Kick-off: arm and leg trainer

A dealer that supplies and services rehabilitation clinics wants a floor-standing trainer that turns patients' legs and arms while they sit in their own chair or wheelchair. Stiff or spastic limbs are moved for them; stronger patients pedal against resistance. We expect 150 a year at a middle price.

Performance:
- Legs: 10 Nm continuous, 20 Nm peak. Arms: 5.5 Nm and 8 Nm. Driven up to 60 rpm, pedalled up to 100.
- Each leg weighs 10 kg, each arm 3 kg. One pedal may see 1000 N.
- Patients who train only their legs need a firm hold in front of them that takes 500 N downward. No setting that would tip under that load may be possible.
- A stop button halts all cranks within a quarter turn.

Fit to patient:
- Arm axis height adjustable by at least 120 mm.
- Pedal radius from 45 mm or less to 105 mm or more.
- Shoes up to 110 mm wide.
- When arms and legs train together, nothing on the floor reaches more than 280 mm past the leg cranks' axis toward the patient.
- A touch screen faces the patient in every use. The dealer swaps it on site without opening the trainer.

Installation:
- At most 1150 mm long, 700 wide and 1550 high in any working setting, and 65 kg. One carer rolls it between rooms.
- 230 V through an IEC 60320 C14 inlet, 200 W apart from short peaks. IEC 60601-1 applies.
- Pedals and grips use 9/16-20 threads, left-handed on the left, to suit the dealer's accessories.
- Indoor use through the working day, wiped with disinfectant.

We are a small metalworking and assembly shop. There is no money for moulds, and our edge-finishing machine takes no long parts, so every large part costs hand work.

## Design

**Feet close together, motor out of the way**

The pedal load shapes the lower half. A foot needs a 150 mm shell, so 1000 N on the middle of the sole acts well outboard of the crank, and every millimetre between the cranks also spreads the patient's legs. I want a thin fin between the feet.

A 150 W motor is 82 mm across and 135 long. On the crank axis it would set the fin's width. I put it in a 133 mm base cylinder at the back, which also holds the electronics and carries the transport wheels. The fin is then two 4.76 mm plates, 47.6 mm over both. The motor gives 0.48 Nm at 3000 rpm, so the cranks need about 25:1. One belt stage from a 25 mm pulley would need a wheel over 600 mm across. Two stages of six-rib PJ belt, 25 to 112 and 45 to 280, give 24.9:1 at the belts' cords: 0.48 × 24.9 × 0.85 = 10 Nm, at up to 120 rpm. At 20 Nm the last belt pulls only about 142 N.

The price of a thin fin is a short bearing span. The two 6004 bearings stand 49 mm apart and the foot's load acts 154 mm from the middle, so the nearer one sees 1000 × (154 + 24.5) / 49 = 3.6 kN, against a static rating of 5.0. Their seats must be in line, so the fin is welded first and bored in one clamping while it still lies flat. Only then does it join the base cylinder.

The load acts 104 mm outside the crank's face. At the back of the crank the shaft's square, with its screw hole, sees 120 Nm on 0.29 cm³, about 410 MPa, so the shaft is 42CrMo4 bar at 30 HRC, which yields at 650 MPa or more. The cranks are 15.88 mm S355 plate with pedal threads at 40, 70 and 120 mm. Bent outward across the 40 mm thread, a crank sees 112 Nm on 0.74 cm³, or 150 MPa against 355. The shell's corners are at most 151 mm from the pedal axis. Even at 120 mm radius they stay 60 mm clear of the foot tube.

A plain pedal pin would see 104 Nm at its 12.6 mm thread relief, about 530 MPa. I use a shoulder bolt that clamps the bearings' inner rings and a 24 mm collar against the crank. The shells are folded 6.35 mm aluminium 5052. Beside the strap windows 138 mm of bend remains, which sees about 80 MPa; 3 mm sheet would see over 300 and yield.

**One arm unit, two jobs**

The arm axis must stand 351 mm nearer the patient than the leg cranks' axis. An upright column under the arm unit would stand where the 280 mm pulley turns. I lean the column 30 degrees from the base, so that it passes behind the pulley. It is a flat oval tube, 31.75 × 63.5 × 2, in a matching sleeve, with printed liners, ten index holes 17 mm apart and a 150 N gas spring. That gives 153 mm along the slide, or 132 mm of height.

For the hold I could add a fixed bar beside the arm cranks, but it would sit in the arms' way. I put the handlebar on the tail of the arm unit and let the unit turn by 180 degrees on a 30 mm hollow pivot: cranks to the patient, or bar to the patient. With the column raised, 500 N on the bar acts 595 mm ahead of the sleeve's top. That is 298 Nm, or about 85 MPa at an index hole in S355.

A 170 mm gearmotor won't fit between arm cranks 152 mm apart, so it lies along the unit and drives a 2:1 bevel pair: 0.29 Nm × 25 × 0.8 = 5.8 Nm, at up to 120 rpm. An 8 mm index pin, 27 mm from the axis, locks the swivel. I allow 200 N across the bar, which puts 3.2 kN on the pin, about 65 MPa of shear.

**Keeping it on its feet**

With the bar to the patient the trainer can tip. I take the light mass budget, 48 kg, and estimate the centre of gravity 307 mm ahead of the wheels. With the glides at 607 mm the righting moment is 471 N × 0.300 m = 141 Nm. The bar's edge is 330 mm further out, so the trainer tips at about 430 N. That fails.

A fixed foot at the 280 mm limit would tip at about 535 N, which leaves almost no margin. So the foot draws out by 150 mm for leg-only training, which moves the centre of gravity to 311 mm. Pushed back against its lock pin it stands at 751 mm: 471 × 0.440 = 207 Nm over 186 mm, or 1.1 kN. With 500 N on the bar, the drawn slide, S355 box tube, sees about 135 MPa at the mouth of its guide.

A warning label isn't enough, so two spring-locked solenoid pins tie the movements together. The arm unit can't turn until a sensor finds the foot right out, and the foot can't go back until a second sensor finds the cranks facing the patient. No software takes part, and a lost supply leaves both pins locked.

**Stopping, power and leads**

A mechanical brake on each drive would add parts to two crowded housings. Instead the stop button opens the motor relay and trips a circuit that shorts both motors. I estimate 38 degrees of run-on from 100 rpm. When a patient pedals against the motor, the energy goes into two resistors on a finned sink in the base cylinder's outgoing air.

At 60 rpm and rated torque the cranks give 97 W and I estimate 175 W drawn. Both peaks together need about 420 W for two seconds, within the medical supply's 500 W. In still air it gives only 320 W, so the heat test must show that the fans move enough. Mains stays in the base, under an earthed tray. Only low voltage climbs the column, in a loop that rolls as the height changes, and then passes through the pivot.

The screen's post turns through 180 degrees against three O-rings, and its hinge tilts through 60. Two keyed M8 plugs under the lower edge let the dealer change it.

**Making and servicing 150 a year**

Frame and chassis are laser-cut and welded S235. The fin and the arm unit each wear one rolled sheet of 1.21 mm steel. Rims, discs and nose are vacuum-formed ABS; liners and screen case are printed PETG. The formed parts need only a simple raised tool, the printed ones none. The long sheets and plates have their edges brushed by hand, so I keep them few.

The foot and the column slide into the coated frame first, then come motor and first belt, then the fin cover. Second belt, crankshaft, bearings and rims follow, then the electronics, which draw out of the left end on their tray, so that each plug comes into the open in turn. The arm drive is built in its chassis and lowered onto the pivot. The cranks sit on square tapers with puller threads, and the handlebar splits so that the arm shell can slide off.

**Against the brief**

Speeds are met: 120 rpm against 100. The torques aren't shown yet: 10.2 Nm for 10 and 5.8 for 5.5 hang on guessed efficiencies. Both drives must be measured, warm and at their peaks, and one that falls short needs a stronger motor. The limbs' weights balance across each pair of cranks. The 1000 N pedal load is met in crank, shaft and crankshaft bearings. The shell's wall is to be tested at its hub: if only a strip as wide as the 62 mm flange carries the 72 Nm there, it sees about 170 MPa, close to yield. The pedal's own bearings and bolt are to be tested too. At 40 Nm of tightening the collar would start to gape at about 59 Nm (14 kN × 4.2 mm), and the load makes 104. A 10 kg leg makes only 10. So the bolt must be tightened to 100 Nm, where the model still says 40. That keeps the collar shut up to about 147 Nm (35 kN × 4.2 mm), or 110 Nm if friction robs the bolt of a quarter of its pull; the test must show that the crank's thread and the bearings bear it.

The 500 N hold is met at the worst setting left, and the interlock shuts out the bad one. The quarter-turn stop is to be tested. Arm height (132 mm), pedal radius (40 to 120), shoe width (126 mm between straps) and threads are met. The pushed-in foot reaches 244 mm past the leg cranks' axis: met. The screen faces both ways and unplugs: met.

Length is 1012 mm at most, width 596 and height about 1405: met. The pieces add up to about 55 kg, over my 48 kg budget but under the 65 kg limit; it is still to be weighed. It has wheels for one carer, but the lift is to be tried. Voltage and inlet are met. The 200 W limit, all-day heat, disinfectant and IEC 60601-1 are to be tested. Price is not costed; it must be before release, forming tools included, as there is no money for moulds.

Against a level pull the firm hold is missed: about 210 N on the raised bar tips the trainer, so it is a hand hold and no aid for standing up. Patients will haul on it all the same, so before release the foot must draw out further and ballast must go in at the wheels. How hard they pull has to be measured first, and the longer slide's bending and the 65 kg limit checked again. Leaning hard on a grip with the foot in needs a tip test: 141 Nm over 273 mm is only about 515 N, and if it tips below 500 the ballast must grow. The model still has the foot's 150 mm draw, and it lacks the ballast.

One weak spot stays open: without mains, an arm unit that is swung back stops about 26 degrees short of its place until power returns. The head plate's edge still needs a ramp that lifts the lock pin.

design.py (build123d, millimetres) builds the pieces and their assembly, and ends with product, the parts list, where each made piece names the folder of its shop programs. Its other words: bodies: what moves as one, the first standing still; joins: how the copies of a body hold; joints: a tree, each at 0 in the pose drawn; stops: copies that meet at the end of a range; couples: gears, screws, belts and cables; cables: drawn only; order: each copy with the way it comes from, and how far; show: about six seconds of the product at work; carries: the load of its use; yearly: how many are made in a year; spec: the ratings, loads, sizes and flows of such a product; drives: what moves each axis; tools: tool points with their payload; tolerances: datums, sizes and fits that matter, by piece. Part 1 of 5:

FILE: design.py
"""Arm and leg rehabilitation trainer: motor-driven leg and arm cranks on a slanted telescopic column."""
import math
from functools import cache

from build123d import *


# x runs along the crank axes; the patient sits at +y, with the right hand at -x.
RIGHT, LEFT = SIDES = (-1, 1)

# Stock
COVER_T, SHEET_T, CHASSIS_T, PLATE_T, SHELL_T, CRANK_T, LEG_CRANK_T = 1.21, 1.9, 3.04, 4.76, 6.35, 9.53, 15.88
TUBE_WALL, SHIM_T, GLUE_GAP = 2, 0.5, 0.15
FACING, BORING_STOCK = 0.3, 0.8  # the bearing housings' seats are faced and bored in line in the welded fin and chassis, which lie flat on the mill
PITCH = {3: 0.5, 4: 0.7, 5: 0.8, 6: 1, 8: 1.25, 10: 1.5}
CLEAR = {3: 3.4, 4: 4.5, 5: 5.5, 6: 6.6, 8: 9}
CLINCH = {4: (5.4, 7.9), 5: (6.4, 8.7)}  # self-clinching nuts: hole, body
BEARINGS = {"6001": (12, 17.1, 28, 8), "6003": (17, 22.8, 35, 10), "6004": (20, 27, 42, 12), "6202": (15, 21.4, 35, 11)}  # bore, inner ring, outside, width
SEAT = {name: outside / 2 - 0.01 for name, (bore, land, outside, width) in BEARINGS.items()}  # radius of an N7 housing seat

# Base
WHEEL_D, WHEEL_W, WHEEL_X, WHEEL_RIM_R, TYRE_AT = 150, 44, 251, 72, 22
TYRE_W, TYRE_SEAT_R = 14, 66
HUB_CAP_D, WHEEL_RECESS, WHEEL_HUB = 46, 11, 32  # hub from recess to cap seat
CAP_BORE, CAP_RING_AT = 41.6, -3.5
BASE_Z, BASE_D, BASE_HALF = WHEEL_D / 2, 133.35, 250
RING_D, RING_BORE, RING_PCD, AXLE_D, AXLE_SPIGOT = 129, 108, 118.5, 20, 14
END_FACE = 235  # the room between end plate and wheel carries the cooling air
END_X = END_FACE - PLATE_T
WINDOW_W, TONGUE_W, DRIVE_SLOPE, LOOM_HOLE_D, LOOM_HOLE_ANGLE = 72, 62, 5, 22, 63
END_VENT_R, END_VENT_D, FAN_W, FAN_T, FAN_PITCH, FAN_LEAD_Y, FAN_LEAD_HOLE_D = 37, 37, 40, 10, 32, 29, 9
FAN_HOLES = [(i * FAN_PITCH / 2, j * FAN_PITCH / 2) for i in SIDES for j in SIDES]
AIR_NOTCH = (10, 90, 4.5)  # depth, width, corner
FOOT_Y, FOOT_Z, FOOT_D, FOOT_HALF, GLIDE_X = 607, 27, 44.45, 245, 232

# The foot is drawn out by hand for training with the handlebar toward the patient
FOOT_TRAVEL, TOE_Y, FOOT_STOP_Y, FOOT_KNOB_Y, FOOT_SLOT_W = 150, 572, 487, 545, 5.6
GUIDE_L, GUIDE_H, GUIDE_WALL, GUIDE_R = 100, 28.575, 2.8, 4
SLIDE_W, SLIDE_H, SLIDE_R = 31.75, 22.225, 3

# The mains enters the base tube through a box of its own, beside the fin
INLET_W, INLET_L, INLET_DEPTH, INLET_SCREW = 28, 48, 28, 20  # IEC 60320 C14 module
BOX_X, BOX_W, BOX_H, BOX_R, BOX_END = 72, 63.5, 57.15, 4, 112
MAINS_HOLE_D, MAINS_HOLE_AT, BASE_EARTH_AT = 11, (58, -15), (84, 0)  # x, and the angle on the base tube

# Column, in its own frame: y toward the patient, z along the slide
LEAN, COLUMN_AHEAD = 30, 12
COLUMN = Pos(0, 0, BASE_Z) * Rot(-LEAN, 0, 0) * Pos(0, -COLUMN_AHEAD, 0)
SLEEVE_W, SLEEVE_D, SLEEVE_WALL, SLEEVE_TOP = 38.1, 69.85, 1.6, 705
INNER_W, INNER_D, INNER_FOOT, TUBE_FLAT = 31.75, 63.5, 340, 0.4
LOCK_AT, LOCK_SEAT, LOCK_PITCH, HOLES_UP, HOLES_DOWN, PIN_D = 613, 46.5, 17, 3, 6, 8
RISE, DROP = HOLES_UP * LOCK_PITCH, HOLES_DOWN * LOCK_PITCH
STOP_AT, STOP_SEAT, BOSS_FOOT, LOCK_BOSS_D, STOP_BOSS_D = 431, 41.4, 33.4, 22.2, 12.7
GAS_Y, GAS_LOW, GAS_HIGH, GAS_TUBE_L, WIRE_HOLE_AT, EARTH_HOLE_D = -14, 208, 598, 205, 100, 7
GAS_EYE_W, GAS_BUSH_D, LOOP_R, LOOP_AT, TIE_BAR_Y = 10, 12, 14, 178, 14  # the loom's rolling loop
STOP_SLOT_W, INDEX_HOLE_D, INDEX_CHAMFER = 6.6, 8.5, 0.9
LINER_L, SHOE_L, LINER_PLAY, COLLAR_T = 45, 28, 0.2, 1.5

# Fin
GAP_X = SLEEVE_W / 2
PLATE_X = GAP_X + PLATE_T
FIN_X, FIN_R, FIN_BOTTOM = PLATE_X + COVER_T, 18, 21
FIN_FRONT_LOW, FIN_FRONT_TOP, FIN_BACK_TOP, FIN_TIP = -58, -38, 38, 5
FIN_NECK, FIN_HEEL, FIN_NOTCH_R = (266, 436), (483, 164), 176
FIN_SCREWS = [(209, 445), (45, 204), (461, 35)]
PLATE_WINDOWS = [[(126, 268, 20), (180, 192, 20), (205, 135, 20), (205, 50, 20), (324, 50, 20), (324, 122, 15), (270, 152, 15), (270, 196, 15), (324, 196, 15), (324, 300, 30), (222, 432, 14)], [(400, 50, 16), (532, 50, 12), (452, 155, 30), (436, 232, 14), (400, 232, 14)]]
CLIP_AT, CLIP_HOLE_D, CLIP_SINK_D = [(112, 170, 40), (156, 199, 22), (338, 160, -80)], 4.8, 8  # two clips for the index lead and one for the interlock's: y, z, slope
FRAME_EARTH_AT, COVER_EARTH_AT = (48, 190), 150  # in the column's frame

# Leg drive
LEG_Y, LEG_Z, LEG_ANGLE = 385, 303, 233
PEDAL_R, SPARE_PEDAL_R, LEG_CRANK_W = 70, (40, 120), 32
PEDAL_HOLES = [(r, 0) for r in (PEDAL_R, *SPARE_PEDAL_R)]
RIM_T, RIM_HOLE_R, RIM_SCREW_R, RIM_CUT, RIM_CUT_AT = 2.6, 41, 52, 88.5, 218
RIM_LINE = [(180.2, 0), (178.6, 19, 48), (157, 45.5, 14), (145, 45.5, 6), (138, PLATE_X + RIM_T / 2, 6), (RIM_HOLE_R, PLATE_X + RIM_T / 2)]
DISC_R, DISC_T, DISC_SCREW_R, DISC_BORE = 155, 2, 116, 22
DISC_LINE = [(0, 3), (78.5, 3, 3), (81.5, 2, 3), (104.5, 2, 3), (107.5, 1, 3), (DISC_R - 4, 1, 6), (DISC_R + 1, -1)]
RIBS, RIB_PITCH, GROOVE_DEPTH, GROOVE_TIP, GROOVE_ANGLE, BELT_BACK, LANE_X = 6, 2.34, 2, 0.5, 40, 1.6, 9  # ISO 9982 section PJ
MOTOR_PULLEY_D, STEP_BIG_D, STEP_SMALL_D, CRANK_PULLEY_D, IDLER_D = 25, 112, 45, 280, 36
STEP_FROM_MOTOR, STEP_HALF, IDLER_R, IDLER_ANGLE, IDLER_SLOT = 166, 18, 162, 242, 40  # the idler's slot sets the crank belt's path from 1182 to 1207
STEP_END, STEP_BUSH_D, STEP_BUSH_L = 18.1, 14, 5.2
LEG_MOTOR_D, LEG_MOTOR_L, LEG_MOTOR_PCD, LEG_MOTOR_SHAFT, MOTOR_SLOT, MOTOR_SET_X = 82, 135, 66, 10, 10, -8  # the slots set the motor belt's path from 549 to 568
LEG_SHAFT_D, LEG_SHOULDER, LEG_CRANK_X, LEG_KEY, LEG_KEY_X = 25, 18.5, 34.15, (8, 7, 25, 4), 3.5  # key DIN 6885: width, height, length, depth in the shaft
LEG_SPIGOT_D, LEG_HOUSING_D, LEG_HOUSING_PCD, LEG_FLANGE_T = 50, 76, 62, 5
HUB_PILOT_D, HUB_PCD, HUB_BOSS_D, HUB_SET_X, WEB_X, WEB_T = 40, 58, 44, 11.5, -1, 4
INDEX_R, INDEX_ANGLE, SENSOR_T, SENSOR_SPAN = 100, 250, 3.5, 19
LEG_FACE, LEG_SEAT_X = LEG_CRANK_X + LEG_CRANK_T, PLATE_X - FACING

# All four cranks are drawn onto 1/2 inch square tapers of 2 degrees a side, as on bicycles
TAPER_SQUARE, TAPER_PILOT, TAPER, TAPER_L = 12.7, 13, 2, LEG_CRANK_T
TAPER_SHORT, TAPER_TIGHT, TAPER_RUN_OUT, RUN_OUT_R = 1.5, 0.04, 3.6, 3.2  # on the shafts
PULLER_R, PULLER_THREAD, JACK_THREAD = 17, 6, 10  # to draw the leg cranks and the arm cranks off

# Pedal and grip pivots, measured from the crank's face
SPINDLE_THREAD, SPINDLE_PITCH = 14.29, 1.27  # 9/16-20 pedal thread: right-handed on the right, left-handed on the left
SPINDLE_RELIEF_D, RELIEF_L, PIVOT_LIP, PIVOT_LIP_R = 12.6, 2.5, 1.5, 15
PEDAL_COLLAR_D, PEDAL_COLLAR, PEDAL_HEAD_D, PEDAL_HEAD_H, PEDAL_FLATS, DISC_HOLE_D = 24, 7, 21.4, 6, 19, 25
GRIP_COLLAR_D, GRIP_COLLAR, GRIP_FLATS, GRIP_HEAD_D = 20, 10, 17, 42
PEDAL_END, GRIP_SEAT_END = (collar + 2 * BEARINGS["6202"][3] for collar in (PEDAL_COLLAR, GRIP_COLLAR))
PEDAL_HUB_D, PEDAL_FLANGE_D, PEDAL_FLANGE_T, PEDAL_PCD = 44, 62, 6, 50

# Foot shells, about the pedal axis: x outward from the hub, y toward the heel
PEDAL_TILT = {RIGHT: 43, LEFT: 40}
SHELL_W, SHELL_HALF, SOLE_Z, SHELL_BEND_R, HEEL_H, PAD_T = 150, 120, -85, 9.5, 45, 6.35
WALL_TOE, WALL_CROWN, WALL_HEEL = (-SHELL_HALF, SOLE_Z + 24), (-12, 42, 32), (SHELL_HALF - 18, -10)  # the inner wall's upper edge
WALL_PAD_T, WALL_PAD_FOOT, SPINDLE_CAP_D = 5, SOLE_Z + 14, 34
STRAP_T, STRAP_W, FOOT_STRAP_Y, TOE_ROOM, INSTEP_ROOM, STRAP_TAIL = 2, 40, (-68, 10), 65, 95, 25  # rooms: above the pad
STALK_Y, STALK_W, STALK_T, STALK_BOLTS, STALK_TOP = 74, 25, 7.94, (-55, -25), 144
SLIDER_SCREWS, CUFF_TRAVEL, CUFF_Z, CUFF_H, CUFF_R, CUFF_T, CUFF_WRAP, CUFF_PAD_T = (85, 110), 20, 198, 76, 50, 2.28, (65, 88), 5
CALF_D, CALF_STRAP_W = 110, 65  # the calf that the strap is drawn round

# Head and swivel
HEAD_T, GROMMET_BORE, INDEX_SCREWS = 12.7, 13.5, 4  # with as many dowels between the screws
DOWEL_D, DOWEL_L, DOWEL_SEAT, INDEX_DOWEL_IN = 4, 16, 3.97, 10
HEAD_Z, PIVOT_Y, PIVOT_D, PIVOT_BORE, PIVOT_SPIGOT, PIVOT_PCD = 894, 458, 30, 15, 25, 22.5
CLAMP_Y, PLUNGER_Y = 525, 431
STOP_BLOCK_R, STOP_BLOCK_W, STOP_BLOCK_H, OVERRUN = 44, 12.7, 27, 1  # the stop lies a degree past each index hole
BUSH_D, BUSH_L, BUSH_FLANGE_D, BUSH_FLANGE_T, SWIVEL_D, SWIVEL_TOP = 34, 26, 42, 2, 41.2, 998
SWIVEL_STOCK = 0.5  # a side, bored out of the swivel housing after welding
INDEX_Z, INDEX_T, INDEX_DISC_R, INDEX_LUG_R, INDEX_SLOT = 1000.2, 6.35, 37, 44, (PIN_D + 1.6, PIN_D + 0.1)
BRACKET_Z, BRACKET_W, BRACKET_T, RISER_Y, RISER_L = 1008, 38.1, 12.7, 400, 25.4
BRACKET_SCREWS, BRACKET_Y = [(0, RISER_Y + s * 7) for s in SIDES], (RISER_Y - RISER_L / 2, PLUNGER_Y + 11.5)
BRACKET_DOWELS, BRACKET_DOWEL_D, BRACKET_DOWEL_IN = [(s * 12.5, RISER_Y) for s in SIDES], 6, 12
BRACKET_DOWEL_SEAT, BRACKET_DOWEL_FIT = BRACKET_DOWEL_D - 0.03, BRACKET_DOWEL_D + 0.03
KNOB_D, KNOB_H, PLUNGER_KNOB_AT, PLUNGER_STROKE, CLAMP_KNOB_Z = 52, 36, 46, 8, 833
PLUNGER_THREAD, PLUNGER_PITCH, PLUNGER_THREAD_L = 16, 1.5, 12
CLAMP_NOSE, CLAMP_SPARE = LOCK_SEAT - INNER_D / 2, 3  # the height knob's thread, under and over its boss

# Interlock: the swivel is locked unless the foot is right out, and the drawn foot is locked unless the cranks face the patient.
# Each has a spring-locked pin, whose solenoid is fed by the other's sensor
SOLENOID_D, SOLENOID_L, SOLENOID_FLATS, SOLENOID_THREAD, SOLENOID_NOSE, SOLENOID_STROKE = 25, 36, 22, 14, 7, 6
PROBE_D, PROBE_L, PROBE_GAP, FINE_PITCH = 8, 30, 1, 1  # inductive sensors M8 x 1 to IEC 60947-5-2
CATCH_D, CATCH_DEPTH, CATCH_SPARE, CATCH_SET_BACK = 15, 5.5, 1, 0.2
CATCH_OFFSET = (CATCH_D - PIN_D) / 2 - CATCH_SPARE  # a pin stays over its hole until the sensor beside it has switched off
FOOT_PIN_AT, FOOT_PROBE_AT, SWIVEL_PIN_Y, SWIVEL_PROBE_AT = (-5, 488), (5, 512), 500, (-9, 518)
SWIVEL_PIN_AT, SWIVEL_PLUG_Y, FOOT_PLUG_AT = (CATCH_OFFSET, SWIVEL_PIN_Y), 580, (384, 106)

# Arm unit
ARM_Y, ARM_Z, ARM_ANGLE, GRIP_R, GRIP_R_SHORT = 736, 977, 81, 105, 70
TAIL_Y, TAIL_TOP, ARM_SLOPE, ARM_BOTTOM, ARM_X, ARM_CORNER_R, ARM_GAP = 158, 1000, 8, 896, 47, 18, 22
ARM_SCREWS, STANDOFF_L = [(606, 988), (606, 930)], 13
NOSE_X, NOSE_FLAT_R, NOSE_ARC_R, NOSE_T, NOSE_SCREW_R, NOSE_HOLE_R, NOSE_NOTCH = 72, 28, 75, 2.6, 23, 14, (38, 41, 82)  # notch: depth, above and below the axis
FLOOR_Z = ARM_BOTTOM + COVER_T + 0.5
CHASSIS_X = ARM_X - COVER_T - STANDOFF_L + CHASSIS_T
CHASSIS_IN, ARM_SEAT_X = CHASSIS_X - CHASSIS_T, CHASSIS_X - FACING
CHASSIS_Y, DECK_Y, DECK_Z = (176, 666), (295, 509.5), 980
CHASSIS_WINDOWS = [(290, 938, 90, 34), (400, 938, 70, 34), (545, 940, 70, 34)]  # y, z, length, height
GEARBOX_Y, GEARBOX_PCD, GEARBOX_PILOT, GEARBOX_SHAFT, ARM_MOTOR_D, ARM_MOTOR_L = 684, 52, 40, 12, 63, 170
TAB_AT, TAB_W = 20, 12  # the motor plate's tabs in the cheeks
BEVEL_M, PINION_TEETH, WHEEL_TEETH, BEVEL_FACE, PINION_BACK, WHEEL_BACK = 1.5, 20, 40, 10, 44, 27.5
PINION_KEY, PINION_KEY_AT = (4, 4, 14, 2.5), 16  # key DIN 6885
ARM_SHAFT_D, ARM_SHOULDER, ARM_CRANK_X, ARM_HUB_D, ARM_KEY, ARM_KEY_X = 20, 46, 76, 26, (6, 6, 14, 3.5), 20  # key DIN 6885
ARM_SPIGOT_D, ARM_HOUSING_D, ARM_HOUSING_PCD, ARM_HOUSING_SEAT, ARM_INDEX_R = 42, 68, 56, 28.5, 24
ARM_FACE, ARM_CRANK_W = ARM_CRANK_X + CRANK_T, 34
GUARD_D, GUARD_END, GRIP_D, GRIP_CORE_D, GRIP_END = 82, 37, 28, 22, 148
BAR_Y, BAR_Z, BAR_X, BAR_FRONT, BAR_D, BAR_BEND_R, BAR_BOLT_X = 200, 940, 170, 20, 31.75, 55, 12
SOCKET_D, SOCKET_WALL, SOCKET_HALF, BAR_BOSS_D, TAIL_SCREW_Y, JOINER_SCREW_X = 38.1, 3, 44, 12.7, 185, 15

# Screen, about its tilt axis: y toward the patient
POST_Y, POST_D, POST_FOOT, POST_SET_Z, POST_PIN_Z, POST_BOSS_D, SPIGOT_SCREW_X = 316, 25.4, 992, 1034, 995, 11.1, 6.5
SPIGOT_R = POST_D / 2 - TUBE_WALL - 0.15
POST_RINGS, POST_RING_ROOT = (25, 32, 39), 8.25  # friction rings, above the deck and below the set screw, whose hole they never pass
POST_MOUTH_D, RING_LEAD_IN = 22.8, 15  # ISO 3601-2 lead-in for rings that stand 22.5 across
LEAD_AT = (15, 18)  # where the screen's leads enter the arm unit, from the post
LEAD_PLUG_AT, LEAD_PLUG = (24, 361), (13, 24, 10)
SLACK_AT, SLACK_R = (256, 991), 11  # the turn of the leads' slack loop in the arm unit's tail: y, z
HINGE_Z, HINGE_HALF, FRICTION_T, EAR_R, TILT, TILT_RANGE = 1168, 18.5, 1.5, 13, 7, (-8, 52)
TILT_PIN_R, TILT_PIN_IN, DISC_SPRING_T, DOUBLER = 8.5, 12, 0.7, (100, 90)
EAR_X = HINGE_HALF + FRICTION_T
SCREEN_W, SCREEN_H, SCREEN_T, SCREEN_R, SCREEN_BACK, SCREEN_UP, CASE_WALL = 326, 256, 45, 25, 15, 56, 3
SCREEN_SCREWS = [(i * u, j * v) for u, v in ((100, 108), (149, 50)) for i in SIDES for j in SIDES]
PANEL_W, PANEL_H, PANEL_T, PANEL_UP, PICTURE = 282, 188, 10, 8, (262, 165)  # 12.1 inch
PANEL_EARS = [(i * 147, PANEL_UP + j * 74) for i in SIDES for j in SIDES]
COMPUTER_HOLES = [(i * 29, PANEL_UP + j * 24.5) for i in SIDES for j in SIDES]
KEY_X, KEY_Z, KEY_D, KEY_DEPTH, SPEAKER_D = 58, -106, 16, 28, 28
KEY_TAG_AT, KEY_TAG_L = 3.5, 4  # each contact of a button has two solder tags
LEAD_X, LEAD_Z, LEAD_PLUG_L = {"data": 5, "stop": -11}, 22, 26  # the two plugs under the screen's lower edge
LEAD_THREAD, LEAD_SOCKET_L, LEAD_FLANGE_T = 8, 11, 2  # M8 x 1 connectors to IEC 61076-2-104
CASE_DEPTH = SCREEN_T - SHEET_T
INSERT_HOLE_D, INSERT_HOLE_L = 4, 7.5  # for heat-set inserts M3
INSERT_SEATS = [(*at, 0) for at in SCREEN_SCREWS] + [(*at, CASE_DEPTH - CASE_WALL + 2 - PANEL_T) for at in PANEL_EARS]

# Electronics tray, about the base cylinder's axis
TRAY_X, TRAY_W, TRAY_T, TRAY_RISE, TRAY_SCREW, TRAY_EAR = 42, 92, CHASSIS_T, 6, (30, 16), 18
CARRIER_HOLES = [(-TRAY_SCREW[1] - TRAY_RISE, s * TRAY_SCREW[0]) for s in SIDES]  # in the end plates
BOARD_X, BOARD_L, BOARD_W, BOARD_T, BOARD_STANDOFF = 125, 160, 80, 1.6, 10
BOARD_HOLES = [(u, j * 35) for u in (-75, 0, 75) for j in SIDES]
BOARD_PLUGS = {"supply": (-60, 25), "leg motor": (-20, 22), "arm motor": (32, 22), "resistor": (58, 22), "upper fan": (72, 8), "lower fan": (72, -8),
               "leg encoder": (-56, -33), "leg index": (-36, -33), "arm sensors": (18, -33), "console": (44, -33), "thermostat": (63, -33)}
PLUG_PITCH, PLUG_PEGS = 5.7, {"supply": (3.18, 8.02), "leg motor": (3.18, 6.17)}  # Molex Mega-Fit headers of four and two poles
SUPPLY_X, SUPPLY, EARTH_AT, TIE_X = 108, (127, 76, 40), (213, 0), 204
SUPPLY_HOLES = [(i * 50, j * 25) for i in SIDES for j in SIDES]

# The brake resistors' heat sink stands on the right end plate, in the air that leaves the base tube: x up, z outward
SINK_R, SINK_L, SINK_WEB, SINK_FIN_T, SINK_BOSS, SINK_SPACER = 52, 55, 8, 1.5, 9, 8
SINK_FINS = (-47.5, -42, -36.5, -31, 36.5, 42, 47.5)
RESISTOR_UP, RESISTOR_L, RESISTOR_H, RESISTOR_FOOT, THERMOSTAT_UP, THERMOSTAT_H = 9, 49, 26, 3.5, -36.5, 12
RESISTOR_HOLES = [(-14.5, -18.5), (14.5, 18.5)]


# ---------------------------------------------------------------- sketching aids

def polar(r, angle, centre=(0, 0)):
    return centre[0] + r * math.cos(math.radians(angle)), centre[1] + r * math.sin(math.radians(angle))


def circle_of(r, count, start=0):
    return [polar(r, start + 360 * k / count) for k in range(count)]


def on_column(y, z):
    """A point of the column's frame, as (y, z) of the machine."""
    p = (COLUMN * Pos(0, y, z)).position
    return p.Y, p.Z


def outline(*points, plane=Plane.XY):
    """A closed sketch through (u, v) points. A third number rounds that corner; a negative one chamfers it."""
    corners = []
    for before, here, after in zip(points[-1:] + points[:-1], points, points[1:] + points[:1]):
        at, size = Vector(here[:2]), here[2] if len(here) > 2 else 0
        a, b = (Vector(before[:2]) - at).normalized(), (Vector(after[:2]) - at).normalized()
        half = math.radians(a.get_angle(b)) / 2
        back = size / math.tan(half) if size > 0 else -size
        crown = at + (a + b).normalized() * (size / math.sin(half) - size) if size > 0 else None
        corners.append((at + a * back, crown, at + b * back))
    with BuildSketch(plane) as sketch:
        with BuildLine():
            for (start, crown, end), following in zip(corners, corners[1:] + corners[:1]):
                if crown is not None:
                    ThreePointArc(start, crown, end)
                elif (end - start).length > 1e-6:
                    Line(start, end)
                if (following[0] - end).length > 1e-6:
                    Line(end, following[0])
        make_face()
    return sketch.sketch


def half_section(*points):
    """The (radius, z) outline of a round piece."""
    return outline(*points, plane=Plane.XZ)


def band(t, *points, plane=Plane.XY):
    """The section of a sheet of thickness t along a centre line; a third number is the bend's centre radius."""
    ways = [(Vector(b[:2]) - Vector(a[:2])).normalized() for a, b in zip(points, points[1:])]
    sides = []
    for side in SIDES:
        row = []
        for p, a, b in zip(points, ways[:1] + ways, ways + ways[-1:]):
            q = Vector(p[:2]) + Vector(-a.Y - b.Y, a.X + b.X) * (side * t / 2 / (1 + a.dot(b)))
            row.append((q.X, q.Y, p[2] - side * math.copysign(t / 2, a.cross(b).Z)) if len(p) > 2 else (q.X, q.Y))
        sides.append(row)
    return outline(*sides[0], *sides[1][::-1], plane=plane)


def flat_oval(w, d, inset=0):
    """The section of a flat oval tube, or what lies inset inside it."""
    with BuildSketch() as sketch:
        RectangleRounded(w - 2 * inset, d - 2 * inset, (w - TUBE_FLAT) / 2 - inset)
    return sketch.sketch


def box_tube(w, h, wall, r, y):
    """The section of a rectangular tube that runs along y."""
    with BuildSketch(Plane.XZ.offset(-y)) as sketch:
        RectangleRounded(w, h, r)
        RectangleRounded(w - 2 * wall, h - 2 * wall, r - wall, mode=Mode.SUBTRACT)
    return sketch.sketch


def ribs(d, z):
    """Points along the grooves of a PJ pulley whose belt is centred on z."""
    top = GROOVE_TIP / 2 + GROOVE_DEPTH * math.tan(math.radians(GROOVE_ANGLE / 2))
    shape = ((0, -top), (GROOVE_DEPTH, -GROOVE_TIP / 2), (GROOVE_DEPTH, GROOVE_TIP / 2), (0, top))
    return [(d / 2 - down, z + (k - (RIBS - 1) / 2) * RIB_PITCH + along) for k in range(RIBS) for down, along in shape]


@cache
def blind_thread(d, depth):
    """A tapped blind hole from z = 0 down: the thread, the drill's run-on and its point."""
    core, floor = round(d - PITCH[d], 1) / 2, depth + 3 * PITCH[d]
    with BuildPart() as hole:
        revolve(half_section((0, 0), (d / 2, 0), (d / 2, -depth), (core, -depth), (core, -floor), (0, -floor - 0.6 * core)), Axis.Z)
    return hole.part


def facing(origin, way):
    """A place whose z points along way."""
    return Location(Plane(origin, z_dir=way))


def wrapped(skin):
    """Sheet metal laid on the outside of these faces, its edges square to the sheet; they are brushed to R0.3 before coating."""
    with BuildPart() as sheet:
        for face in skin:
            thicken(face, COVER_T)
    return sheet.part


STEP_AT = polar(STEP_FROM_MOTOR, DRIVE_SLOPE, (0, BASE_Z))
LEG_AT, ARM_AT = (LEG_Y, LEG_Z), (ARM_Y, ARM_Z)
IDLER_AT = polar(IDLER_R, IDLER_ANGLE, LEG_AT)
SENSOR_AT = polar(INDEX_R, INDEX_ANGLE, LEG_AT)
SENSOR_HOLES = [(SENSOR_AT[0] + s * SENSOR_SPAN / 2, SENSOR_AT[1]) for s in SIDES]
ARM_SENSOR_HOLES = [(ARM_Y + ARM_INDEX_R, ARM_Z + s * SENSOR_SPAN / 2) for s in SIDES]
MOTOR_HOLES = [polar(LEG_MOTOR_PCD / 2, DRIVE_SLOPE + 45 + 90 * k, (0, BASE_Z)) for k in range(4)]
RIM_SCREWS = [polar(RIM_SCREW_R, RIM_CUT_AT + 120 * k, LEG_AT) for k in range(3)]
INDEX_DOWELS = circle_of(PIVOT_PCD / 2, INDEX_SCREWS, 180 / INDEX_SCREWS)
ARM_HOUSING_HOLES = [polar(ARM_HOUSING_PCD / 2, 60 + 120 * k, ARM_AT) for k in range(3)]
FIN_FRONT = COLUMN * Pos(0, FIN_FRONT_LOW, 0) * Rot(-math.degrees(math.atan2(FIN_FRONT_TOP - FIN_FRONT_LOW, SLEEVE_TOP)), 0, 0)
GUIDE_Z = FIN_BOTTOM + 1 + GUIDE_H / 2
FIN_TOP_BACK, FIN_TOE = on_column(FIN_BACK_TOP, SLEEVE_TOP), (TOE_Y, GUIDE_Z + GUIDE_H / 2)
HEAD_UNDER = HEAD_Z - HEAD_T
INNER_TOP = (HEAD_UNDER - on_column(0, 0)[1]) / math.cos(math.radians(LEAN))


# ---------------------------------------------------------------- base and frame

def make_base_tube():
    """Holds the leg motor in its right half and the electronics in its left."""
    with BuildPart() as p:
        with BuildSketch(Plane.YZ):
            Circle(BASE_D / 2)
            Circle(BASE_D / 2 - TUBE_WALL, mode=Mode.SUBTRACT)
        extrude(amount=BASE_HALF, both=True)
        with BuildSketch(Plane((0, 0, 0), (1, 0, 0), (0, 1, 0))):  # window for the belt and the motor tongue
            with Locations((-PLATE_T / 2, 0)):
                RectangleRounded(SLEEVE_W + PLATE_T + 0.4, WINDOW_W, 4.5)
        extrude(amount=BASE_D, mode=Mode.SUBTRACT)
        with Locations(facing((0, *polar(BASE_D / 2, LOOM_HOLE_ANGLE)), (0, *polar(1, LOOM_HOLE_ANGLE)))):
            Hole(LOOM_HOLE_D / 2, 10)  # cable way into the column
        x, angle = MAINS_HOLE_AT[0], MAINS_HOLE_AT[1] - DRIVE_SLOPE
        with Locations(facing((x, *polar(BASE_D / 2, angle)), (0, *polar(1, angle)))):
            Hole(MAINS_HOLE_D / 2, 10)  # the mains' way, under the tray
        with BuildSketch():
            with Locations(*[(s * BASE_HALF, 0) for s in SIDES]):
                RectangleRounded(2 * AIR_NOTCH[0], *AIR_NOTCH[1:])  # air enters under the left end and leaves under the right
        extrude(amount=-BASE_D, mode=Mode.SUBTRACT)
    return p.part


def make_inlet_box():
    """Keeps the mains out of the fin and away from the low-voltage leads.."""
    with BuildPart() as p:
        extrude(box_tube(BOX_W, BOX_H, TUBE_WALL, BOX_R, 0), BOX_END, dir=(0, 1, 0))
        Cylinder(BASE_D / 2, 2 * BOX_W, rotation=(0, 90, 0), mode=Mode.SUBTRACT)
    return p.part


def make_inlet_plate():
    with BuildPart() as p:
        with BuildSketch():
            RectangleRounded(BOX_H - TUBE_WALL, BOX_W - TUBE_WALL, BOX_R - TUBE_WALL / 2)
            RectangleRounded(INLET_W, INLET_L, 2.5, mode=Mode.SUBTRACT)
        extrude(amount=CHASSIS_T)
        with GridLocations(2 * INLET_SCREW, 1, 2, 1):
            Hole(3 / 2)
    return p.part


def make_base_ring():
    with BuildPart() as p:
        with BuildSketch():
            Circle(RING_D / 2)
            Circle(RING_BORE / 2, mode=Mode.SUBTRACT)
        extrude(amount=PLATE_T)
        with Locations(*circle_of(RING_PCD / 2, 4, 45)):
            Hole(5 / 2)
    return p.part


def make_end_plate():
    with BuildPart() as p:
        with BuildSketch():
            Circle(RING_D / 2)
            Circle(AXLE_SPIGOT / 2 + 0.1, mode=Mode.SUBTRACT)
            with Locations(*circle_of(END_VENT_R, 2)):
                Circle(END_VENT_D / 2, mode=Mode.SUBTRACT)
            with Locations(*[(s * END_VENT_R + u, v) for s in SIDES for u, v in FAN_HOLES]):
                Circle(3 / 2, mode=Mode.SUBTRACT)
            with Locations(*circle_of(RING_PCD / 2, 4, 45)):
                Circle(CLEAR[5] / 2, mode=Mode.SUBTRACT)
            with Locations(*CARRIER_HOLES):
                Circle(CLEAR[4] / 2, mode=Mode.SUBTRACT)  # for the heat sink on the right and the tray on the left
            with Locations(*[(-END_VENT_R, s * FAN_LEAD_Y) for s in SIDES]):
                Circle(FAN_LEAD_HOLE_D / 2, mode=Mode.SUBTRACT)
        extrude(amount=PLATE_T)
    return p.part


def make_stub_axle():
    collar, end, r = WHEEL_X - END_FACE + WHEEL_RECESS - 0.2, WHEEL_X - END_FACE + WHEEL_HUB + 0.2, AXLE_D / 2 - 0.05
    with BuildPart() as p:
        revolve(half_section((0, -4.5), (AXLE_SPIGOT / 2, -4.5, -0.5), (AXLE_SPIGOT / 2, 0), (14, 0), (14, collar, -0.5), (r, collar), (r, end, -0.8), (0, end)), Axis.Z)
        with Locations((0, 0, end)):
            add(blind_thread(8, 17), mode=Mode.SUBTRACT)
    return p.part


def make_wheel():
    r, seat, groove = WHEEL_RIM_R, TYRE_SEAT_R, TYRE_W / 2
    with BuildPart() as p:
        revolve(half_section((AXLE_D / 2, WHEEL_RECESS, -0.5), (65, WHEEL_RECESS), (65, 0), (r, 0, 3), (r, TYRE_AT - groove), (seat, TYRE_AT - groove), (seat, TYRE_AT + groove),
                             (r, TYRE_AT + groove), (r, 33, 10), (r - 6, WHEEL_W, 6), (CAP_BORE / 2, WHEEL_W, -0.8), (CAP_BORE / 2, WHEEL_HUB), (AXLE_D / 2, WHEEL_HUB, -0.5)), Axis.Z)
    return p.part


def make_hub_cap():
    """An O-ring, squeezed by a sixth, holds it in the wheel."""
    r, plug, root, low, high = HUB_CAP_D / 2, CAP_BORE / 2 - 0.1, CAP_BORE / 2 - 1.65, CAP_RING_AT - 1.3, CAP_RING_AT + 1.3
    with BuildPart() as p:
        revolve(half_section((0, 0), (17, 0), (17, -7), (plug, -7, -0.5), (plug, low), (root, low), (root, high), (plug, high), (plug, 0), (r, 0), (r, 3, 2), (0, 3)), Axis.Z)
    return p.part


def make_sleeve():
    """The outer column, coped to the base tube."""
    with BuildPart() as p:
        extrude(flat_oval(SLEEVE_W, SLEEVE_D), SLEEVE_TOP)
        extrude(flat_oval(SLEEVE_W, SLEEVE_D, SLEEVE_WALL), SLEEVE_TOP, mode=Mode.SUBTRACT)
        with BuildSketch(Plane.YZ):
            with Locations((COLUMN_AHEAD, 0)):
                Circle(BASE_D / 2)
            with Locations((GAS_Y, GAS_LOW)):
                Circle(PIN_D / 2)
        extrude(amount=SLEEVE_W, both=True, mode=Mode.SUBTRACT)
        for at, d in ((LOCK_AT, LOCK_BOSS_D + 0.3), (STOP_AT, STOP_BOSS_D + 0.2), (WIRE_HOLE_AT, LOOM_HOLE_D)):
            with Locations(facing((0, SLEEVE_D / 2, at), (0, 1, 0))):
                Hole(d / 2, 15)
        with Locations(facing((0, -SLEEVE_D / 2, WIRE_HOLE_AT), (0, -1, 0))):
            Hole(EARTH_HOLE_D / 2, 5)  # for the fin cover's earth lead
    return p.part


def weld_boss(d, thread, length):
    with BuildPart() as p:
        revolve(half_section((thread / 2, 0), (d / 2, 0, -0.3), (d / 2, length, -0.5), (thread / 2, length)), Axis.Z)
    return p.part


def make_lock_boss():
    return weld_boss(LOCK_BOSS_D, PLUNGER_THREAD, LOCK_SEAT - BOSS_FOOT)


def make_stop_boss():
    return weld_boss(STOP_BOSS_D, 6, STOP_SEAT - BOSS_FOOT)


def housing_seat(spigot, flange, blank):
    """What is cut from a plate, from z = 0 down, for a bearing housing; a blank keeps stock for boring and facing."""
    with BuildPart() as p:
        Cylinder(spigot / 2 + (-BORING_STOCK if blank else 0.01), 4 * PLATE_T)
        if not blank:
            Cylinder(flange / 2 + 1, 2 * FACING)
    return p.part


def side_plate(side, blank):
    """What both plates of the frame have in common."""
    with BuildPart() as p:
        extrude(outline((20, FIN_BOTTOM + 1), (TOE_Y, FIN_BOTTOM + 1), FIN_TOE, FIN_HEEL, (LEG_Y + 62, LEG_Z + 45, 55), (LEG_Y - 40, LEG_Z + 75, 40), FIN_NECK, FIN_TOP_BACK,
                        on_column(-8, SLEEVE_TOP), (*on_column(-8, GAS_LOW + 65), 30), (*on_column(-24, GAS_LOW + 25), 30), on_column(-24, 30), plane=Plane.YZ), PLATE_T, dir=(1, 0, 0))
        for window in PLATE_WINDOWS:
            extrude(outline(*window, plane=Plane.YZ), PLATE_T, dir=(1, 0, 0), mode=Mode.SUBTRACT)
        with BuildSketch(Plane.YZ):
            with Locations((0, BASE_Z)):
                Circle(BASE_D / 2)
            with Locations(LEG_AT):
                with Locations(*circle_of(LEG_HOUSING_PCD / 2, 4, 45)):
                    Circle(5 / 2)
            with Locations(*RIM_SCREWS, *FIN_SCREWS):
                Circle(4 / 2)
            with Locations(on_column(GAS_Y, GAS_LOW)):
                Circle(PIN_D / 2 + 1)
        extrude(amount=PLATE_T, mode=Mode.SUBTRACT)
        with Locations(facing((max(0, side * PLATE_T), *LEG_AT), (side, 0, 0))):
            add(housing_seat(LEG_SPIGOT_D, LEG_HOUSING_D, blank), mode=Mode.SUBTRACT)
    return p.part


def make_right_plate(blank=False):
    """Its tongue reaches into the base tube and carries the leg motor in slots."""
    with BuildPart() as p:
        add(side_plate(RIGHT, blank))
        with BuildSketch(Plane.YZ):
            with Locations(Pos(*polar(18, DRIVE_SLOPE, (0, BASE_Z))) * Rot(0, 0, DRIVE_SLOPE)):
                RectangleRounded(108, TONGUE_W, 6)
        extrude(amount=PLATE_T)
        with BuildSketch(Plane.YZ):
            with Locations((0, BASE_Z)):
                SlotCenterToCenter(MOTOR_SLOT, 30.4, rotation=DRIVE_SLOPE)
            with Locations(*MOTOR_HOLES):
                SlotCenterToCenter(MOTOR_SLOT, CLEAR[5], rotation=DRIVE_SLOPE)
            with Locations(IDLER_AT):
                SlotCenterToCenter(IDLER_SLOT, CLEAR[6], rotation=IDLER_ANGLE + 90)
            with Locations(*SENSOR_HOLES, on_column(*FRAME_EARTH_AT)):
                Circle(4.5)  # driver holes
        extrude(amount=PLATE_T, mode=Mode.SUBTRACT)
        with Locations(facing((0, *STEP_AT), (-1, 0, 0))):
            Hole(STEP_BUSH_D / 2)
    return p.part


def make_left_plate(blank=False):
    with BuildPart() as p:
        add(side_plate(LEFT, blank))
        with BuildSketch(Plane.YZ):
            with Locations(*SENSOR_HOLES):
                Circle(3 / 2)
            with Locations((FOOT_KNOB_Y, GUIDE_Z)):
                Circle(6 / 2)
            with Locations(on_column(*FRAME_EARTH_AT)):
                Circle(4 / 2)
        extrude(amount=PLATE_T, mode=Mode.SUBTRACT)
        with Locations(*[facing((PLATE_T, y, z), (1, 0, 0)) for y, z, slope in CLIP_AT]):
            CounterSinkHole(CLIP_HOLE_D / 2, CLIP_SINK_D / 2, counter_sink_angle=90)
        with Locations(facing((PLATE_T, *STEP_AT), (1, 0, 0))):
            CounterSinkHole(CLEAR[5] / 2, 5.7, counter_sink_angle=90)
    return p.part


def strip_place(a, b):
    """A closing strip starts at a and runs to b, with its z toward the inside of the fin."""
    return Pos(0, *a) * Rot(math.degrees(math.atan2(b[1] - a[1], b[0] - a[0])), 0, 0)


BACK_STRIP, HEEL_STRIP, BELLY_STRIP = (FIN_NECK, FIN_TOP_BACK), (FIN_TOE, FIN_HEEL), ((44, FIN_BOTTOM + 1), (TOE_Y - GUIDE_L, FIN_BOTTOM + 1))


def strip(ends, start=0, stop=0):
    with BuildPart() as p:
        with Locations((0, start, 0)):
            Box(SLEEVE_W, math.dist(*ends) - start - stop, SHEET_T, align=(Align.CENTER, Align.MIN, Align.MIN))
    return p.part


def make_back_strip():
    with BuildPart() as p:
        add(strip(BACK_STRIP, stop=0.5))
        with Locations((0, (strip_place(*BACK_STRIP).inverse() * COLUMN * Pos(0, LOCK_SEAT - 1, LOCK_AT)).position.Y)):
            Hole(LOCK_BOSS_D / 2 + 0.7)
    return p.part


def make_heel_strip():
    return strip(HEEL_STRIP, start=1.6)


def make_belly_strip():
    return strip(BELLY_STRIP)


def make_foot_guide():
    """Welded between the plates at the fin's toe.."""
    with BuildPart() as p:
        extrude(box_tube(SLEEVE_W, GUIDE_H, GUIDE_WALL, GUIDE_R, TOE_Y), GUIDE_L, dir=(0, -1, 0))
        with Locations(facing((0, FOOT_STOP_Y, -GUIDE_H / 2), (0, 0, -1))):
            Hole(5 / 2, 2 * GUIDE_WALL)
        with Locations(facing((GAP_X, FOOT_KNOB_Y, 0), (1, 0, 0))):
            Hole(CLEAR[8] / 2, 2 * GUIDE_WALL)
        for at, d in ((FOOT_PIN_AT, SOLENOID_THREAD), (FOOT_PROBE_AT, PROBE_D)):
            with Locations((*at, GUIDE_H / 2)):
                Hole(d / 2, 2 * GUIDE_WALL)
    return p.part

def make_foot_slide():
    """Coped and welded to the foot tube."""
    end = TOE_Y - GUIDE_L - FOOT_TRAVEL
    with BuildPart() as p:
        extrude(box_tube(SLIDE_W, SLIDE_H, TUBE_WALL, SLIDE_R, end), FOOT_Y - 10 - end, dir=(0, 1, 0))
        with Locations((0, FOOT_Y, FOOT_Z - GUIDE_Z)):
            Cylinder(FOOT_D / 2, 2 * SLIDE_W, rotation=(0, 90, 0), mode=Mode.SUBTRACT)
        with BuildSketch():
            with Locations((0, FOOT_STOP_Y - FOOT_TRAVEL / 2)):
                SlotOverall(FOOT_TRAVEL + 5, FOOT_SLOT_W, rotation=90)
        extrude(amount=-SLIDE_H, mode=Mode.SUBTRACT)
        with Locations(*[(x, y - FOOT_TRAVEL + CATCH_OFFSET, SLIDE_H / 2) for x, y in (FOOT_PIN_AT, FOOT_PROBE_AT)]):
            Hole(CATCH_D / 2, 2 * TUBE_WALL)
    return p.part


def make_foot_tube():
    with BuildPart() as p:
        with BuildSketch(Plane.YZ):
            Circle(FOOT_D / 2)
            Circle(FOOT_D / 2 - TUBE_WALL, mode=Mode.SUBTRACT)
        extrude(amount=FOOT_HALF, both=True)
        with Locations(*[facing((s * GLIDE_X, 0, -FOOT_D / 2), (0, 0, -1)) for s in SIDES]):
            Hole(CLEAR[6] / 2, 5)
    return p.part


def make_foot_cap():
    r = FOOT_D / 2 - TUBE_WALL - 0.2
    with BuildPart() as p:
        revolve(half_section((0, -26), (r, -26, -1), (r, 0), (FOOT_D / 2 - 0.2, 0), (FOOT_D / 2 - 0.2, 4, 2), (0, 4)), Axis.Z)
        with Locations(facing((0, -r, GLIDE_X - FOOT_HALF), (0, -1, 0))):
            add(blind_thread(6, 17), mode=Mode.SUBTRACT)  # the glide's stud also holds the cap
    return p.part


def make_fin_cover():
    """One sheet wrapped round the column's front; its sides run back to the leg housing and the foot."""
    with BuildPart() as room:
        with BuildSketch(Plane(FIN_FRONT)):
            with Locations((0, COVER_T + 350)):
                RectangleRounded(2 * PLATE_X, 700, FIN_R - COVER_T)
        extrude(amount=800, both=True)
    with BuildPart() as shape:
        extrude(outline((48, FIN_BOTTOM), (TOE_Y - 14, FIN_BOTTOM), (FIN_TOE[0] - 1, FIN_TOE[1]), FIN_HEEL, FIN_NECK, FIN_TOP_BACK, on_column(-60, SLEEVE_TOP), on_column(-70, FIN_TIP),
                        on_column(COLUMN_AHEAD, FIN_TIP), polar(BASE_D / 2 - 5, -LEAN, (0, BASE_Z)), polar(BASE_D / 2 + 1, -LEAN, (0, BASE_Z)), plane=Plane.YZ), 2 * FIN_X, both=True)
        with BuildSketch(Plane.YZ):
            with Locations((0, BASE_Z)):
                Circle(BASE_D / 2 + 0.6)
            with Locations(LEG_AT):
                Circle(FIN_NOTCH_R)
            with Locations(*FIN_SCREWS):
                Circle(CLEAR[4] / 2)
        extrude(amount=2 * FIN_X, both=True, mode=Mode.SUBTRACT)
        with BuildSketch(Plane.YZ):
            with Locations((FOOT_KNOB_Y, GUIDE_Z)):
                Circle(CLEAR[8] / 2)  # on the left only
        extrude(amount=2 * FIN_X, mode=Mode.SUBTRACT)
    return wrapped((room.part.shell() & shape.part).faces())


def make_tray():
    """Two ears hold it on the end plate and leave the fans free.."""
    r = 1.5 * TRAY_T
    with BuildPart() as p:
        extrude(band(TRAY_T, (-TRAY_W / 2, -16), (-TRAY_W / 2, -TRAY_T / 2, r), (TRAY_W / 2, -TRAY_T / 2, r), (TRAY_W / 2, -16), plane=Plane.YZ.offset(TRAY_X)), END_X - TRAY_X - 8, dir=(1, 0, 0))
        for s in SIDES:
            extrude(band(TRAY_T, (END_X - 8, -TRAY_T / 2), (END_X - TRAY_T / 2, -TRAY_T / 2, r), (END_X - TRAY_T / 2, 24), plane=Plane.XZ.offset(s * TRAY_SCREW[0])), TRAY_EAR / 2, both=True)
        for holes, x, d in ((BOARD_HOLES, BOARD_X, 4.2), (SUPPLY_HOLES, SUPPLY_X, CLEAR[3]), ([EARTH_AT], 0, CLINCH[4][0])):
            with Locations(*[(x + u, v) for u, v in holes]):
                Hole(d / 2, TRAY_T)
        with Locations(*[facing((END_X, s * TRAY_SCREW[0], TRAY_SCREW[1]), (1, 0, 0)) for s in SIDES]):
            Hole(CLINCH[4][0] / 2, TRAY_T)
    return p.part


def make_drive_board():
    with BuildPart() as p:
        with BuildSketch():
            Rectangle(BOARD_L, BOARD_W)
            with Locations(*BOARD_HOLES):
                Circle(1.6, mode=Mode.SUBTRACT)
            for name, (u, v) in PLUG_PEGS.items():
                with Locations(*[Pos(*BOARD_PLUGS[name]) * Pos(u, s * v) for s in SIDES]):
                    Circle(1.5, mode=Mode.SUBTRACT)
        extrude(amount=BOARD_T)
    return p.part


def sink_section():
    """A web for the resistors, with fins in front of both vents; the thick one carries the screw bosses."""
    with BuildSketch() as sketch:
        Rectangle(2 * SINK_FINS[-1], SINK_WEB)
        for x, t in (*[(x, SINK_FIN_T) for x in SINK_FINS], (CARRIER_HOLES[0][0], 2 * SINK_FIN_T)):
            with Locations((x, 0)):
                Rectangle(t, 2 * math.floor(math.sqrt(SINK_R ** 2 - x ** 2)))
        with Locations(*CARRIER_HOLES):
            Rectangle(SINK_BOSS, SINK_BOSS)
    return sketch.sketch


RESISTOR_SEATS = [Location(Plane((RESISTOR_UP, s * SINK_WEB / 2, -SINK_L / 2), (0, 0, 1), (0, -s, 0))) for s in SIDES]


def make_heat_sink():
    """It passes the base ring's bore, and touches no skin: two stainless spacers carry it.."""
    with BuildPart() as p:
        extrude(sink_section(), -SINK_L)
        with Locations(*[seat * Pos(*at) for seat in RESISTOR_SEATS for at in RESISTOR_HOLES]):
            Hole(3 / 2, SINK_WEB)
        with Locations(*CARRIER_HOLES, facing((THERMOSTAT_UP, 0, -SINK_L), (0, 0, -1))):
            add(blind_thread(4, 9), mode=Mode.SUBTRACT)
    return p.part


# ---------------------------------------------------------------- leg drive

def make_motor_pulley():
    r, bore = MOTOR_PULLEY_D / 2, LEG_MOTOR_SHAFT / 2 + 0.005
    with BuildPart() as p:
        revolve(half_section((bore, -14, -0.5), (r, -14, -0.5), *ribs(MOTOR_PULLEY_D, LANE_X), (r, 17.5, -0.4), (bore, 17.5)), Axis.Z)
        with Locations(facing((r, 0, MOTOR_SET_X), (1, 0, 0))):
            Hole(5 / 2, r)
    return p.part


def make_step_pulley():
    small, big, seat, bore = STEP_SMALL_D / 2, STEP_BIG_D / 2, STEP_HALF - BEARINGS["6001"][3], SEAT["6001"]
    with BuildPart() as p:
        revolve(half_section((bore, -STEP_HALF, -0.5), (small, -STEP_HALF, -0.5), *ribs(STEP_SMALL_D, -LANE_X), (small, 0.5), (big, 0.5, -0.4), *ribs(STEP_BIG_D, LANE_X), (big, STEP_HALF, -0.5),
                             (bore, STEP_HALF, -0.5), (bore, seat), (12, seat), (12, -seat), (bore, -seat)), Axis.Z)
    return p.part


def make_step_axle():
    """Short on the right, so that it passes between the welded plates.."""
    seat = STEP_HALF - BEARINGS["6001"][3]
    with BuildPart() as p:
        revolve(half_section((2.5, -STEP_END), (6, -STEP_END, -0.5), (6, -seat), (7.5, -seat), (7.5, seat), (6, seat), (6, GAP_X, -0.5), (2.5, GAP_X),
                             (2.5, 4), (2.1, 4), (2.1, -4), (2.5, -4)), Axis.Z)
    return p.part


def make_step_bush():
    """Slides in the right plate until it meets the axle, whatever the plates' gap.."""
    r = STEP_BUSH_D / 2 - 0.015
    with BuildPart() as p:
        revolve(half_section((0, 0), (r, 0, -0.5), (r, STEP_BUSH_L, -0.3), (0, STEP_BUSH_L)), Axis.Z)
        with Locations((0, 0, STEP_BUSH_L)):
            CounterSinkHole(CLEAR[5] / 2, 5.7, counter_sink_angle=90)
    return p.part


def make_idler_roller():
    bore = SEAT["6001"]
    with BuildPart() as p:
        revolve(half_section((bore, -8.5, -0.5), (IDLER_D / 2, -8.5, -0.5), (IDLER_D / 2, 8.5, -0.5), (bore, 8.5, -0.5), (bore, 0.5), (12.5, 0.5), (12.5, -0.5), (bore, -0.5)), Axis.Z)
    return p.part


def make_idler_axle():
    foot = LANE_X - GAP_X
    with BuildPart() as p:
        revolve(half_section((0, foot), (8, foot, -0.3), (8, -8.5), (6, -8.5), (6, 8.5), (4.5, 8.5), (4.5, 9.65), (6, 9.65), (6, 12, -0.5), (0, 12)), Axis.Z)
        with Locations(facing((0, 0, foot), (0, 0, -1))):
            add(blind_thread(6, 12), mode=Mode.SUBTRACT)
    return p.part


def make_crank_pulley():
    r, back = CRANK_PULLEY_D / 2, WEB_X - 2 * (LANE_X + WEB_X)
    with BuildPart() as p:
        revolve(half_section((HUB_PILOT_D / 2, WEB_X, -0.5), (HUB_PILOT_D / 2, WEB_X - WEB_T), (r - 8, WEB_X - WEB_T, 2), (r - 8, back), (r, back, -0.3), *ribs(CRANK_PULLEY_D, -LANE_X), (r, WEB_X, -0.3)), Axis.Z)
        with Locations(*circle_of(HUB_PCD / 2, 4, 45)):
            Hole(CLEAR[6] / 2)
        with Locations(*circle_of(88, 6, 30)):
            Hole(25)
        with Locations((INDEX_R, 0, WEB_X)):
            Hole(5.05, 2)  # index magnet
    return p.part


def make_pulley_hub():
    bore, pilot = LEG_SHAFT_D / 2 + 0.01, HUB_PILOT_D / 2 - 0.02
    with BuildPart() as p:
        revolve(half_section((bore, -10, -0.5), (pilot, -10, -0.8), (pilot, WEB_X), (38, WEB_X), (38, 7, -0.5), (HUB_BOSS_D / 2, 7), (HUB_BOSS_D / 2, 16.5, -0.5), (bore, 16.5, -0.5)), Axis.Z)
        Box(LEG_SHAFT_D / 2 + 3.3, LEG_KEY[0], 40, align=(Align.MIN, Align.CENTER, Align.CENTER), mode=Mode.SUBTRACT)
        with Locations(*circle_of(HUB_PCD / 2, 4, 45)):
            Hole(6 / 2)
        with Locations(facing((HUB_BOSS_D / 2, 0, HUB_SET_X), (1, 0, 0))):
            Hole(6 / 2, 10)
    return p.part


def taper_half(depth):
    """Half the square's width, so deep from a crank's outer end."""
    return TAPER_SQUARE / 2 + depth * math.tan(math.radians(TAPER))


def taper_hole():
    """A crank's square, with its wide end at z = 0."""
    with BuildPart() as p:
        with BuildSketch():
            Rectangle(2 * taper_half(TAPER_L), 2 * taper_half(TAPER_L))
        extrude(amount=TAPER_L, taper=TAPER)
        Cylinder(TAPER_PILOT / 2, TAPER_L, align=(Align.CENTER, Align.CENTER, Align.MIN))
    return p.part


def taper_flat(hub_x):
    """What one flat takes from a shaft whose crank starts at hub_x, as (across, along) points."""
    return [(taper_half(-3) + TAPER_TIGHT / 2, hub_x + TAPER_L + 3), (taper_half(TAPER_L + TAPER_RUN_OUT) + TAPER_TIGHT / 2, hub_x - TAPER_RUN_OUT, RUN_OUT_R), (15, hub_x - TAPER_RUN_OUT), (15, hub_x + TAPER_L + 3)]


def crankshaft(d, journal, shoulder, hub_x, screw, key, key_at, collar=()):
    """A shaft with two journals, a keyseat and a square taper at each end, which stops short of the crank's screw seat."""
    end, tip, neck = hub_x + TAPER_L - TAPER_SHORT, 8, hub_x - TAPER_RUN_OUT
    with BuildPart() as p:
        revolve(half_section((0, -end), (tip, -end, -0.5), (tip, -hub_x), (journal / 2, -neck), (journal / 2, -shoulder), (d / 2, -shoulder, -0.4), *collar,
                             (d / 2, shoulder, -0.4), (journal / 2, shoulder), (journal / 2, neck), (tip, hub_x), (tip, end, -0.5), (0, end)), Axis.Z)
        for s in SIDES:
            for x, y in circle_of(1, 4):
                extrude(outline(*taper_flat(hub_x), plane=Plane((0, 0, 0), (x, y, 0), (s * y, -s * x, 0))), d / 2, both=True, mode=Mode.SUBTRACT)
            with Locations(facing((0, 0, s * end), (0, 0, s))):
                add(blind_thread(screw, 20), mode=Mode.SUBTRACT)
        with BuildSketch(Plane.YZ.offset(d / 2 - key[3])):
            with Locations((0, key_at)):
                SlotOverall(key[2], key[0], rotation=90)
        extrude(amount=d, mode=Mode.SUBTRACT)
    return p.part


def make_leg_shaft():
    return crankshaft(LEG_SHAFT_D, 20, LEG_SHOULDER - SHIM_T, LEG_CRANK_X, 8, LEG_KEY, LEG_KEY_X)


def make_leg_housing():
    foot, floor, spigot = LEG_SHOULDER - LEG_SEAT_X, LEG_SHOULDER + 12 - LEG_SEAT_X, LEG_SPIGOT_D / 2
    with BuildPart() as p:
        revolve(half_section((SEAT["6004"], foot, -0.5), (spigot, foot, -0.5), (spigot, 0), (LEG_HOUSING_D / 2, 0), (LEG_HOUSING_D / 2, LEG_FLANGE_T, -0.5), (spigot, LEG_FLANGE_T),
                             (spigot, floor + 2, -0.5), (18, floor + 2), (18, floor), (SEAT["6004"], floor)), Axis.Z)
        with Locations(*circle_of(LEG_HOUSING_PCD / 2, 4, 45)):
            Hole(CLEAR[5] / 2)
    return p.part


def make_rim():
    """One half of the black leg housing; its skirt is cut away where the fin enters."""
    with BuildPart() as p:
        revolve(band(RIM_T, polar(1, -85, RIM_LINE[0]), *RIM_LINE[1:], plane=Plane.XZ), Axis.Z)
        split(bisect_by=Plane.XY.offset(0.1))
        with BuildSketch():
            Circle(200)
            Circle(160, mode=Mode.SUBTRACT)
            add(outline((0, 0), polar(300, -RIM_CUT), (300, -300), (300, 300), polar(300, RIM_CUT)), mode=Mode.INTERSECT)
        extrude(amount=PLATE_X + 0.4, mode=Mode.SUBTRACT)
        with Locations(*circle_of(RIM_SCREW_R, 3)):
            Hole(CLEAR[4] / 2)
    return p.part
